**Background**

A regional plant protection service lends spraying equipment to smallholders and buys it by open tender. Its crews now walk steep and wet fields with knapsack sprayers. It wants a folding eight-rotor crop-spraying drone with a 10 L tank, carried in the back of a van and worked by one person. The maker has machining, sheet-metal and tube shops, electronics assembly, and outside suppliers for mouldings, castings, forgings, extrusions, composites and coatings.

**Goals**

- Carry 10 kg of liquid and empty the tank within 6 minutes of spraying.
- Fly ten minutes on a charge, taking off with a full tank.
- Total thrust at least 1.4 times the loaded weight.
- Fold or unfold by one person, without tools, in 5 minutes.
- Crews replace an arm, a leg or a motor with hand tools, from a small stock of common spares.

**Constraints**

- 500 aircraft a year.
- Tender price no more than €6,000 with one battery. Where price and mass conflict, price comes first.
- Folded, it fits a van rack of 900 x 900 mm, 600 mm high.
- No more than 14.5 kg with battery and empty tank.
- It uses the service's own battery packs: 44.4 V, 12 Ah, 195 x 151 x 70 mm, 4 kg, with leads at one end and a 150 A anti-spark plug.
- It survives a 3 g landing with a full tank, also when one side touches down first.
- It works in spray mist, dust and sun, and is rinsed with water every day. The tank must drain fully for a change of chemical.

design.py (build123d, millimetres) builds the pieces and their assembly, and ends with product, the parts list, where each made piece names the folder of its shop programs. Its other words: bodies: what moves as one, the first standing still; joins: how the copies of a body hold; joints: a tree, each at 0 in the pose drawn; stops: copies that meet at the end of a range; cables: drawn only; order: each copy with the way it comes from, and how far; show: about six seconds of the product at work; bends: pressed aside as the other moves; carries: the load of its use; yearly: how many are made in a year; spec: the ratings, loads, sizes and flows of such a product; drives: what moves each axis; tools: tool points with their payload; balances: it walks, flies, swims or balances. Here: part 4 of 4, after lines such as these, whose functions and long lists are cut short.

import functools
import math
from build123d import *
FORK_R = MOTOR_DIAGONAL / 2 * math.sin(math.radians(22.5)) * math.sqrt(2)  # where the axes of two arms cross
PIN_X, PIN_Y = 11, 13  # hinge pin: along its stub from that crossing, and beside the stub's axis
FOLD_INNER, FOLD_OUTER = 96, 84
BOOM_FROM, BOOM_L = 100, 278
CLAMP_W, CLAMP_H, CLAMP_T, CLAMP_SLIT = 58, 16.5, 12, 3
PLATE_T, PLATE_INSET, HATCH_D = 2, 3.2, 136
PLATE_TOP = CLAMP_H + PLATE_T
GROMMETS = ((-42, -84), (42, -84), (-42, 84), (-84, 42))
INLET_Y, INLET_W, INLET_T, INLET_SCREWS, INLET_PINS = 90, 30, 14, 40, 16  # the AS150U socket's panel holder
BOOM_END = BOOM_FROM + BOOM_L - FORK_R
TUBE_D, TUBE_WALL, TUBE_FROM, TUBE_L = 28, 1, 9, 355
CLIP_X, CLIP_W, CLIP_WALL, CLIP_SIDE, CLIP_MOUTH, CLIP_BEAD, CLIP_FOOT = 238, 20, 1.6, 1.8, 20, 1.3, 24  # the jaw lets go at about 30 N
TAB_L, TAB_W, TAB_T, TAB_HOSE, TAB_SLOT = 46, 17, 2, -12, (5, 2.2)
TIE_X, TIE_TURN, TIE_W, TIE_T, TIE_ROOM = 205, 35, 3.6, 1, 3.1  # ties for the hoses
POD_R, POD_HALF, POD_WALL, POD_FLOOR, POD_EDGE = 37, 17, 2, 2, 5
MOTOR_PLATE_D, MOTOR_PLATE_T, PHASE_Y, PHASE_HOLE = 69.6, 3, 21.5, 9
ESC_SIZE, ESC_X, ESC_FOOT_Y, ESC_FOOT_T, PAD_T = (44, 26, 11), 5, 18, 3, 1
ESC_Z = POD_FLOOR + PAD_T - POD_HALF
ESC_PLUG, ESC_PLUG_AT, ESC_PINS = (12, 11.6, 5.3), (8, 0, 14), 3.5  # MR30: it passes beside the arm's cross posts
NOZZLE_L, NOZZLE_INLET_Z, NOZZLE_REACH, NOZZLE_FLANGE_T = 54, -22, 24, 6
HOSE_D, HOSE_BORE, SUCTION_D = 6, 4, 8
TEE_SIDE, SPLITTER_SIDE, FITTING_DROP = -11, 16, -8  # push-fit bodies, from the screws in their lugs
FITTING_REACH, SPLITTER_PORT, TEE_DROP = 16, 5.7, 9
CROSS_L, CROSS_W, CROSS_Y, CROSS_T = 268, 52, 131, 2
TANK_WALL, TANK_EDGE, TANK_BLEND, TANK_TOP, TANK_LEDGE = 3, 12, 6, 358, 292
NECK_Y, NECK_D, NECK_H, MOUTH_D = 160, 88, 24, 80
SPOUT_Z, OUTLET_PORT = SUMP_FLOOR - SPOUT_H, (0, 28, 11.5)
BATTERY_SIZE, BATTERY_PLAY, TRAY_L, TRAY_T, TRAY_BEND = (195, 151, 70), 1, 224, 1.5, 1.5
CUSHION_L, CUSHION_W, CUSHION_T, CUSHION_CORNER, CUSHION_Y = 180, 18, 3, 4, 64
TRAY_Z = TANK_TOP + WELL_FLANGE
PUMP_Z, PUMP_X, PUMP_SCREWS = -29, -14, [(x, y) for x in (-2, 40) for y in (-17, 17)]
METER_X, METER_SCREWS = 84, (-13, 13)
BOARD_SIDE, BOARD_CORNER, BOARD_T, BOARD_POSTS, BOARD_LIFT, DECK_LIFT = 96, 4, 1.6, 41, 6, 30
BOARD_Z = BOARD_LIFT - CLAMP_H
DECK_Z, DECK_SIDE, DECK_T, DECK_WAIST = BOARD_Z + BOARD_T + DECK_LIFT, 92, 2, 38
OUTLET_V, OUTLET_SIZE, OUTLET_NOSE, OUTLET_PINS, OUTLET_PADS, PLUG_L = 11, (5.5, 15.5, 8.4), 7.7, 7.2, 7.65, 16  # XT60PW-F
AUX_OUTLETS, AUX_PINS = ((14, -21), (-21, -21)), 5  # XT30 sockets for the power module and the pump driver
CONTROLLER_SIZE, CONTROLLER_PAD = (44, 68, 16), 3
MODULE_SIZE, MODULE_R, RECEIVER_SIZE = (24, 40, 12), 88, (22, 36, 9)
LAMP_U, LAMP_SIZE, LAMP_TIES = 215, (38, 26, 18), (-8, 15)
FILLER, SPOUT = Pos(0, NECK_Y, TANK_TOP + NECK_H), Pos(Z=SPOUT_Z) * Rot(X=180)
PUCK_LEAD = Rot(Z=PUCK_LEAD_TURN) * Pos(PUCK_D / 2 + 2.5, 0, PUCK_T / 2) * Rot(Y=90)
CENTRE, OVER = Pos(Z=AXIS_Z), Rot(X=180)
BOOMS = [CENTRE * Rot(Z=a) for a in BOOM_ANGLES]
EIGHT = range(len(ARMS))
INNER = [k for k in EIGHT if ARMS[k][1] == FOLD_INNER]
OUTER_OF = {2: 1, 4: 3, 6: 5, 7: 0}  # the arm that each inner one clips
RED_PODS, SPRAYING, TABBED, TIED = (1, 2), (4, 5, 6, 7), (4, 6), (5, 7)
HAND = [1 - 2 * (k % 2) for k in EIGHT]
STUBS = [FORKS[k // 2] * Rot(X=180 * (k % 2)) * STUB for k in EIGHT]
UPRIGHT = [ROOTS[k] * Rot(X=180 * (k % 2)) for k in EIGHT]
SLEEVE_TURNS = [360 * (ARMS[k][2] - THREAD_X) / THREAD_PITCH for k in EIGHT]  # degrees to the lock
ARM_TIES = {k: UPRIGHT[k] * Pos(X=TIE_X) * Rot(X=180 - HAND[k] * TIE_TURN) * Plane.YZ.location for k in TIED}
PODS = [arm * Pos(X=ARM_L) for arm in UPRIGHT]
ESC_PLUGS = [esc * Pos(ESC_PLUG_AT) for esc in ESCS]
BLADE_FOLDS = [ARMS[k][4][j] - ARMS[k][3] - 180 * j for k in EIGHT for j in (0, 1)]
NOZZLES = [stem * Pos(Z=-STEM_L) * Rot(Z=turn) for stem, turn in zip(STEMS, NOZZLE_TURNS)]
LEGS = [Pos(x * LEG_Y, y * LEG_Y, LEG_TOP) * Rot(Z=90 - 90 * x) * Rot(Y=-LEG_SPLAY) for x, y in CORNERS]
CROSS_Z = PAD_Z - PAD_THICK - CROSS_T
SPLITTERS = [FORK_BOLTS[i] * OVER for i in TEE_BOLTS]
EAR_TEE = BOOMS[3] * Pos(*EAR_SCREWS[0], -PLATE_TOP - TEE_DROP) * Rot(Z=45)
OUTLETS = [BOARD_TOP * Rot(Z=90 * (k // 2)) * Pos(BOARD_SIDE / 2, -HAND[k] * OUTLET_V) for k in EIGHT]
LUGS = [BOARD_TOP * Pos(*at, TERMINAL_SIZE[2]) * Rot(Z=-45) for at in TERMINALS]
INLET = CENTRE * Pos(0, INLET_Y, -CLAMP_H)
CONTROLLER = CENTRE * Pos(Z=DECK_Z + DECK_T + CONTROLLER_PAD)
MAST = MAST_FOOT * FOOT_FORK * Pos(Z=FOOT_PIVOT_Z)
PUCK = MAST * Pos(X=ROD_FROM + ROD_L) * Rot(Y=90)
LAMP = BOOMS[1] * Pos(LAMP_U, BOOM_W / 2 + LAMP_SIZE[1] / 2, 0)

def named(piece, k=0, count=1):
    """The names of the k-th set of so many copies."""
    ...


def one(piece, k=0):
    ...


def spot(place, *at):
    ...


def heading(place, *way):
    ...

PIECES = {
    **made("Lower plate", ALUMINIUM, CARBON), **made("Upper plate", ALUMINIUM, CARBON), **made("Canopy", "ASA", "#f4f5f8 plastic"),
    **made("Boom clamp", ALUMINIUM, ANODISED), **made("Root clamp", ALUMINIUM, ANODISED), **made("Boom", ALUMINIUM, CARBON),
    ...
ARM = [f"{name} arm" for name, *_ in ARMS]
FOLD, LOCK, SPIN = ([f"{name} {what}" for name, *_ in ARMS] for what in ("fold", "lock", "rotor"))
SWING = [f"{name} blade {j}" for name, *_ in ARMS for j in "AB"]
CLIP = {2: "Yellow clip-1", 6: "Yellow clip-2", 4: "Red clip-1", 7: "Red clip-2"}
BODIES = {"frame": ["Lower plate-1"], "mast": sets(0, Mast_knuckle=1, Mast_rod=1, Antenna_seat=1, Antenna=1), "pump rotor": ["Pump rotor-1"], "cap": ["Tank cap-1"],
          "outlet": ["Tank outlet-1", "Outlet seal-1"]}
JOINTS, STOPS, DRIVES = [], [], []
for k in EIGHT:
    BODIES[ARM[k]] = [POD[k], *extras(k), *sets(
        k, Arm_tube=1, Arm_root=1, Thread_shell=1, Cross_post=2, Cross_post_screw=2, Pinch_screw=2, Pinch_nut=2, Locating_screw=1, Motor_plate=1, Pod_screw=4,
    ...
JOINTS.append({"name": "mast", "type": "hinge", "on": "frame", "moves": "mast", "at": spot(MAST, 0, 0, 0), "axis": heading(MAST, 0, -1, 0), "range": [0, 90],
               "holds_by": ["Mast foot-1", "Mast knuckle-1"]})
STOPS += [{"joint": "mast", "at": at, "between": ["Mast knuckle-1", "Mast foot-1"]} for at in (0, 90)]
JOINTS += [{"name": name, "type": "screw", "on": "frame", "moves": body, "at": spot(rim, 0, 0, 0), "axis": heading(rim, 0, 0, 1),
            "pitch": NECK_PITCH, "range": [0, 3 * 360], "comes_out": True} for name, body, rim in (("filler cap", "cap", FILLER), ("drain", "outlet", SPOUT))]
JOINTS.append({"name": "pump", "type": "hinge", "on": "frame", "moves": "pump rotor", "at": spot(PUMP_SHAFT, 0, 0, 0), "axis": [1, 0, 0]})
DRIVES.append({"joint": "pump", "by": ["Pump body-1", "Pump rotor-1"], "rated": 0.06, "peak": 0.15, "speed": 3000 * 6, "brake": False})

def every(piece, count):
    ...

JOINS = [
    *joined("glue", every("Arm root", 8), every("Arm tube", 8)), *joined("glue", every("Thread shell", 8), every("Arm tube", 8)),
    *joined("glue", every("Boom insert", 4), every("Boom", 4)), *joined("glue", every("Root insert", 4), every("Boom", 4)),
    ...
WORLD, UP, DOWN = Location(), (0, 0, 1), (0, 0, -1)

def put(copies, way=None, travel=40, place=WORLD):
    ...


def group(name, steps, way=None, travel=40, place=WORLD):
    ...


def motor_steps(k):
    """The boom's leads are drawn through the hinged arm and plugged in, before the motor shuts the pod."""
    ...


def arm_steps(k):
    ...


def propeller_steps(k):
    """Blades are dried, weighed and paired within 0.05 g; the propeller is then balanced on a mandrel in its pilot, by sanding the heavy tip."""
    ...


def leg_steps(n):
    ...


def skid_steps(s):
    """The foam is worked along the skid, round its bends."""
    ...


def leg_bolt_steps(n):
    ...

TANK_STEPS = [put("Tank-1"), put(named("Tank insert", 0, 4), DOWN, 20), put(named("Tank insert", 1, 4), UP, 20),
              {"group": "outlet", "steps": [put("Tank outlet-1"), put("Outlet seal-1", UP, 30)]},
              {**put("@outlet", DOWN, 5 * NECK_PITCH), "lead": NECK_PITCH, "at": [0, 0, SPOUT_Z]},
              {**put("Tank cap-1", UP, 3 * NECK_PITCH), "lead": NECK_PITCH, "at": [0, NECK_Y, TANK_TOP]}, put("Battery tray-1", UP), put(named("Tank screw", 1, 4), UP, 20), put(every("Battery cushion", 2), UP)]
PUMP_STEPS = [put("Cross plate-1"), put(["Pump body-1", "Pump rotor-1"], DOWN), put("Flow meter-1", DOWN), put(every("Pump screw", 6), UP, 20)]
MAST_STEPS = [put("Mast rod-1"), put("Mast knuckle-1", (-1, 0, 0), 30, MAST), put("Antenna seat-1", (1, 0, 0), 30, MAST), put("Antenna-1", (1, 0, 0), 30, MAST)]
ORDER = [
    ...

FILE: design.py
    *group("upper plate", [put("Upper plate-1"), put(every("Ear nut", 8), DOWN, 15)], UP), put(every("Frame bolt", 16), UP, 55),
    put(every("Leg socket", 4), DOWN), put(every("Frame nut", 16), DOWN, 15), put(every("Upper root screw", 8), UP, 20), put(every("Lower root screw", 8), DOWN, 20),
    *group("tank", TANK_STEPS, DOWN, 100),
    *[step for n in range(4) for step in group(f"leg {n + 1}", leg_steps(n), DOWN, 60, LEGS[n])],
    *[step for s in range(2) for step in group(f"skid {s + 1}", skid_steps(s), DOWN, 45, LEGS[2 * s])],
    *[step for n in range(4) for step in leg_bolt_steps(n)],
    put("Tee nut-1", (1, 0, 0), 30, BOOMS[3]), put("Tee spacer-1", DOWN), put("Hose tee-1", DOWN), put("Tee screw-1", DOWN),
    put(every("Tank washer", 4), DOWN, 20), put(named("Tank screw", 0, 4), DOWN, 20), *group("pump", PUMP_STEPS, DOWN), put("Cross plate-2", DOWN),
    *[step for n in range(4) for step in (put(named("Cross bolt", n, 2), UP, 16), put(named("Cross nut", n, 2), DOWN, 15))],
    *[step for k in sorted(EIGHT, key=lambda k: k not in INNER) for step in (
        *group(ARM[k], arm_steps(k), (1, 0, 0), 70, STUBS[k]), put(named("Hinge washer", k, 2), (0, -1, 0) if k not in INNER else (1, 0, 0), 25, STUBS[k]),
        put(one("Hinge pin", k), UP, 60), put(one("Hinge nut", k), DOWN, 20), *motor_steps(k))],
    put("Avionics deck-1", UP), put(every("Deck screw", 4), UP, 20), put("Damping pad-1", UP), put("Flight controller-1", UP), put("Receiver-1", UP),
    *group("canopy", [put("Canopy-1"), put("Vent filter-1", (0, -1, 0), 20), put("Vent filter-2", (0, 1, 0), 20)], UP, 90), put(every("Canopy screw", 16), UP, 30),
    put("Mast foot-1", UP), put(every("Foot bolt", 2), UP, 50), put(every("Foot nut", 2), DOWN, 15),
    *group("mast", MAST_STEPS, UP), put("Mast screw-1", (0, -1, 0), 25, MAST), put("Mast washer-1", (0, 1, 0), 15, MAST), put("Thumb nut-1", (0, 1, 0), 15, MAST),
    put("Status lamp-1", (0, 1, 0), 20, BOOMS[1]),
    *[step for k in sorted(EIGHT, key=lambda k: k in INNER) for step in (*group(f"propeller {k + 1}", propeller_steps(k), UP), put(named("Hub screw", k, 2), UP, 25))],
    {"put": every("Tab tie", 2) + every("Arm tie", 2) + every("Lamp tie", 2), "in_place": "tied"},
    put("Battery-1", (1, 0, 0), 260), {"put": every("Battery strap", 2), "in_place": "tied"}, put("Battery plug-1", DOWN, 12),
]


# Rails:
#   44.4 V from the 12S battery and its 150 A fuse, 73 A in hover and 145 A at most: 8 AWG leads, the AS150U plug (pulling it stops everything;
#     in flight the pilot disarms by radio), two lugs, the power board's planes.
#   44.4 V, 18 A at most, to each motor controller: XT60, a 14 AWG pair through boom, fork and arm, in a braided sleeve from the fork to the
#     first cross post, and an MR30 plug in the pod, whose third pole is the signal's; three phase wires to its motor.
#   44.4 V, 1 A, to the pump driver, and from it three phase wires to the pump; 44.4 V, 0.4 A, to the power module: each a 3 A fuse, XT30, two leads.
#   5 V, 3 A, from the power module to the flight controller, which feeds receiver, antenna, status lamp and flow meter.
# Signals: one lead from the flight controller to each motor controller and to the pump driver. No brakes, no encoders.
# Liquid: sump, pump, flow meter, tee, a splitter under each rear fork, four nozzles.

POLES = ((1, "red rubber"), (-1, "black rubber"))


def run(d, finish, *stretches):
    """A cable through stretches, each a body, a place, and its points there: x, y, z and the way that it runs."""
    return {"d": d, "finish": finish, "through": [[body, spot(place, *p[:3]), heading(place, *p[3:])] for body, place, *points in stretches for p in points]}


def arm_wires(k):
    h, boom, side = HAND[k], BOOMS[k // 2], 1 if k in (0, 1, 6, 7) else -1
    fore, port = 1 if k < 4 else -1, 13.5 if k in (0, 3, 4, 7) else 22.5

    def through(v, z, y, late, end):
        return (("frame", boom, (BOOM_FROM + 5, -h * v, z / 2, 1, 0, 0), (FORK_R + BOOM_END, -h * v, z / 2, 1, 0, 0), (FORK_R - 5, -h * 5, z, 1, 0, 0)),
                ("frame", STUBS[k] * Rot(X=180 * (k % 2)), (PIN_X + 1, -h, z, 1, -0.1 * h, 0)),
                (ARM[k], UPRIGHT[k], (8, -h, z, 1, 0, 0), (42, h * y, late, 1, 0, 0), (320, h * y, late, 1, 0, 0)),
                (ARM[k], ESC_PLUGS[k], (-ESC_PLUG[0], h * end * ESC_PINS, 0, 1, 0, 0)))

    wires = [run(3.4, colour, ("frame", OUTLETS[k], (PLUG_L, s * OUTLET_PINS / 2, 4.2, 1, 0, 0)), *through(6.5, s * 4.2, 0, s * 4.2, min(s, 0)))
             for s, colour in POLES]
    reach = CONTROLLER_SIZE[0] / 2 - 1
    wires.append(run(2, "white rubber", ("frame", CONTROLLER, (side * reach, fore * port, 7, side, 0, 0), (side * 38, fore * (port + 14), -8, side, fore, -3)),
                     ("frame", boom, (82, -h * 2, 0, 1, 0, 0)), *through(2, 0, 4.5, 4.5, 1)))
    phases = ((-1.8, -1), (1.8, -1), (0, 2.1))
    return wires + [run(3.4, "black rubber", (ARM[k], PODS[k], (x, 9 + y, ESC_Z + ESC_SIZE[2], 0, 1, 1), (x, PHASE_Y + y, POD_HALF, *UP))) for x, y in phases]

def arm_hose(k):
    h, splitter = HAND[k], SPLITTERS[k // 2 - 2]
    start = ("frame", splitter, (FITTING_REACH, (k // 2 * 2 - 5) * SPLITTER_SIDE - h * SPLITTER_PORT, FITTING_DROP, 1, 0, 0))
    # A side arm opens away from its splitter, and takes up a wider loop
    wide, narrow = ((20, h * 14, -48, 1, h * 2, -0.2), (62, h * 38, -38, 1, 0, 0.3)), ((25, h * 2, -38, 1, h * 0.5, 0), (70, h * 17, -28, 1, 0, 0))
    loop = (ARM[k], UPRIGHT[k], *(wide if k in (4, 7) else narrow), (150, -h * 8, -25, 1, -h * 0.2, 0))
    if k in TABBED:
        tie = (ARM[k], UPRIGHT[k], (CLIP_X, h * TAB_HOSE, -CLIP_FOOT - TAB_T - TIE_ROOM, 1, 0, 0))
    else:
        tie = (ARM[k], ARM_TIES[k], (0, TUBE_D / 2 + TIE_ROOM, 0, *UP))
    aside = ((315, -52, -60, 1, -0.6, -0.8), (376, -68, -112, 1, 0.4, -0.4))
    tail = {5: ((315, 22, -80, 1, 0, -1.2),), 6: ((305, -58, -50, 1, -0.2, -0.7), (336, -30, -106, 0.3, 1, -0.8)),
            7: ((CLIP_X + 5, 2, -31, 1, -0.5, -0.5), *aside)}.get(k, aside)
    return run(HOSE_D, "clear", start, loop, tie, (ARM[k], UPRIGHT[k], *tail), (ARM[k], NOZZLES[SPRAYING.index(k)], (0, NOZZLE_REACH, NOZZLE_INLET_Z, 0, -1, 0)))


def frame_run(d, finish, *points):
    return run(d, finish, ("frame", WORLD, *points))


MODULE_TOP, PORT_Z, PUMP_AXIS = MODULE_SIZE[2] - CLAMP_H, DECK_Z + DECK_T + CONTROLLER_PAD + 7, CROSS_Z + PUMP_Z
AUX = [{s: spot(Rot(Z=45) * Pos(Z=BOARD_Z + BOARD_T), x + s * AUX_PINS / 2, y, 12) for s in (1, -1)} for x, y in AUX_OUTLETS]
TEE_X, TEE_Y, TEE_Z = spot(EAR_TEE, 0, TEE_SIDE, FITTING_DROP)
CABLES = [
    *[wire for k in EIGHT for wire in arm_wires(k)], *[arm_hose(k) for k in SPRAYING],
    *[run(6.3, colour, ("frame", INLET, (s * INLET_PINS / 2, 0, 7, *UP), (s * 10, -20, 27, 0, -1, 0)), ("frame", lug, (0, 23, 4, 0, -1, 0)))
      for s, colour, lug in ((1, "red rubber", LUGS[0]), (-1, "black rubber", LUGS[1]))],
    # the pack's leads go from its outer end round the front right leg, and come away with it
    *[run(6.3, colour, ("frame", INLET, (s * INLET_PINS / 2, 0, -24, *DOWN)),
          ("frame", Pos(Z=s * 4), (42, 110, 392, 1, 0.5, 0), (110, 120, 398, 1, 0, 0), (141, 89, 400, 0, -1, 0), (110, 58, 400, -1, 0, 0), (BATTERY_SIZE[0] / 2, 58, 400, -1, 0, 0)))
      for s, colour in POLES],
    *[run(2, colour, ("frame", CENTRE, (*AUX[0][s], *UP), (40, 2 * s - 9, 13, 1, 0, 0), (72, 2 * s - 10, 10, 1, 0, -0.2), (MODULE_R, 2 * s - 10, MODULE_TOP, *DOWN)))
      for s, colour in POLES],
    *[run(2, colour, ("frame", CENTRE, (*AUX[1][s], *UP), (2 * s - 8, -45, 13, -0.2, -1, 0), (2 * s - 10, -72, 10, 0, -1, -0.2), (2 * s - 10, -MODULE_R, MODULE_TOP, *DOWN)))
      for s, colour in POLES],
    run(2.5, "black rubber", ("frame", CENTRE, (MODULE_R - 4, 14, MODULE_TOP, *UP), (70, 16, 8, -1, 0, 0.2), (54, 16, 24, -0.6, -0.1, 1), (21, 4.5, PORT_Z, -1, 0, 0))),
    run(2, "black rubber", ("frame", CENTRE, (HATCH_D / 2 + 4, -12, PLATE_TOP + 6, -1, 0, 0), (21, -4.5, PORT_Z, -1, 0, 0))),
    run(2, "white rubber", ("frame", CENTRE, (0, -33, PORT_Z, 0, -1, 0), (14, -55, 21, 0.2, -0.5, -1), (12, -72, 7, 0, -1, -0.2), (10, -MODULE_R + 4, MODULE_TOP, *DOWN))),
    *[run(1.6, "black rubber", ("frame", CENTRE * Pos(beside), (-20, -MODULE_R, -8, -1, 0, 0), (-31, -86, -7, -1, 0.2, 0), (*GROMMETS[0], -20, *DOWN), (-62, -82, -50, -1, 0, -0.6)),
          ("frame", Pos(beside), (-108, -82, 385, -1, 0.1, -1), (-142, -52, 335, -0.2, 0, -1), (-138, -50, 272, 0.3, -0.3, -1), (-108, -104, 250, 1, -1, -0.2),
           (-45, -CROSS_Y, 215, 1, 0, 0), (PUMP_X - 3, -CROSS_Y, PUMP_AXIS - 22, *UP))) for beside in ((-0.5, -0.85, 0.5), (-0.5, 0.85, 0.5), (1, 0, -1))],
    run(2.5, "black rubber", ("frame", CENTRE, (11, -33, PORT_Z, 0, -1, 0), (23, -52, 21, 0.4, -0.5, -1), (34, -74, 2, 0.4, -1, -0.8), (*GROMMETS[1], -20, *DOWN), (62, -82, -50, 1, 0, -0.6)),
        ("frame", WORLD, (108, -82, 382, 1, 0, -1), (130, -78, 357, 1, 0.5, -1), (142, -54, 325, 0.1, 0.4, -1), (138, -50, 272, -0.3, -0.3, -1), (108, -104, 228, -1, -1, -0.3),
         (METER_X, -CROSS_Y, PUMP_AXIS - 12, *UP))),
    run(2.5, "black rubber", ("frame", CENTRE, (-21, 4.5, PORT_Z, -1, 0, 0), (-53, 20, 22, -0.6, 0.3, -1), (-74, 34, 2, -1, 0.6, -0.8), (*GROMMETS[3], -18, *DOWN)),
        ("frame", BOOMS[1], (102, 33, -27, 1, 0.1, -0.1), (136, 32, -28, 1, -0.1, -0.1), (182, 26, -31, 1, 0, 0), (197, 29, -16, 0.3, 0.1, 1)), ("frame", LAMP, (-LAMP_SIZE[0] / 2 + 6, 0, 0, 0.3, 0, 1))),
    run(2.5, "black rubber", ("frame", CENTRE, (-11, 33, PORT_Z, 0, 1, 0), (-24, 52, 21, -0.4, 0.5, -1), (-34, 74, 2, -0.4, 1, -0.8), (*GROMMETS[2], -20, *DOWN), (-50, 108, -34, -0.5, 1, 0)),
        ("frame", BOOMS[1], (170, -42, -34, 1, 0, 0.1), (212, -38, -12, 1, 0, 0.8), (228, -36, 16, 0, 0.1, 1)),
        ("mast", MAST, (42, 7, 4, 1, -0.1, 0), (66, 0, 4.5, 1, -0.5, 0), (105, -24, 14, 1, -0.5, 0.4), (133, -32, 23, 1, 0, 0)), ("mast", PUCK * PUCK_LEAD, (0, 0, 0, *DOWN))),
    frame_run(SUCTION_D, "clear", (*spot(SPOUT, *OUTLET_PORT), 0, -1, 0), (12, -104, 92, 0.1, -1, 1), (PUMP_X + 38, -CROSS_Y, PUMP_AXIS - 40, *UP)),
    frame_run(HOSE_D, "clear", (PUMP_X + 64, -CROSS_Y, PUMP_AXIS, 1, 0, 0), (METER_X - 22, -CROSS_Y, PUMP_AXIS, 1, 0, 0)),
    frame_run(HOSE_D, "clear", (METER_X + 22, -CROSS_Y, PUMP_AXIS, 1, 0, 0), (149, -135, 295, *UP), (TEE_X, TEE_Y, TEE_Z - FITTING_REACH, *UP)),
    run(HOSE_D, "clear", ("frame", WORLD, (TEE_X + FITTING_REACH, TEE_Y, TEE_Z, 1, 0, 0)), ("frame", BOOMS[3], (235, -12, -24, 1, 0.2, 0)),
        ("frame", SPLITTERS[1], (-FITTING_REACH, SPLITTER_SIDE, FITTING_DROP, 1, 0, 0))),
    run(HOSE_D, "clear", ("frame", WORLD, (TEE_X - FITTING_REACH, TEE_Y, TEE_Z, -1, 0, 0), (35, -88, 432, -1, 0.3, 0), (-35, -88, 432, -1, -0.3, 0), (-85, -124, 432, -1, -0.8, 0)),
        ("frame", BOOMS[2], (186, 26, -31, 1, -0.1, 0.1), (235, 24, -14, 1, 0, 0), (280, 12, -23, 1, -0.7, -0.3)), ("frame", SPLITTERS[0], (-FITTING_REACH, -SPLITTER_SIDE, FITTING_DROP, 1, 0, 0))),
]

TURNS = 1800
product = {
    "name": "Folding eight-rotor crop sprayer, 10 L",
    "yearly": 500,
    "pieces": PIECES,
    "bodies": BODIES,
    "joins": JOINS,
    "joints": JOINTS,
    "stops": STOPS,
    "bends": [[CLIP[k], one("Arm tube", OUTER_OF[k])] for k in INNER],
    "drives": DRIVES,
    "tools": [{"on": "Tank-1", "at": [0, 0, 250], "payload_kg": 10}],
    "balances": True,
    "cables": CABLES,
    "order": ORDER,
    "carries": [{"on": ["Tank-1"], "newtons": 100}],
    "show": [
        {"move": {FOLD[k]: FOLD_OUTER for k in EIGHT if k not in INNER}, "seconds": 1},
        {"move": {**{FOLD[k]: FOLD_INNER for k in INNER}, "mast": 90}, "seconds": 1},
        {"move": {LOCK[k]: SLEEVE_TURNS[k] for k in EIGHT}, "seconds": 1},
        {"move": {SWING[i]: -BLADE_FOLDS[i] for i in range(16)}, "seconds": 1},
        {"move": {**{SPIN[k]: TURNS for k in EIGHT}, "pump": TURNS}, "seconds": 3, "steady": True},
    ],
    "spec": {"grams": 14500, "volts": 44.4, "watts": 3200, "run_hours": 0.16,
             # a rotor's full thrust; the battery in a landing at 3 g; the vented tank bears only its own head of liquid
             "loads": [*[{"on": one("Motor plate", k), "newtons": 50, "way": [0, 0, 1]} for k in (0, 4)],
                       {"on": "Battery tray-1", "newtons": 120, "way": [0, 0, -1], "at": [0, CUSHION_Y, TRAY_Z + TRAY_T]}, {"in": "Tank-1", "bar": 0.04}],
             "flows": [{"of": "water", "bar": 0.04, "in": [0, NECK_Y, TANK_TOP], "out": spot(SPOUT * Pos(OUTLET_PORT), 0, -2, 0), "bore": 3},
                       {"of": "water", "bar": 3, "in": spot(NOZZLES[0], 0, NOZZLE_REACH - 2, NOZZLE_INLET_Z), "out": spot(NOZZLES[0], 0, 0, -NOZZLE_L - 5), "bore": 0.8}]},
}
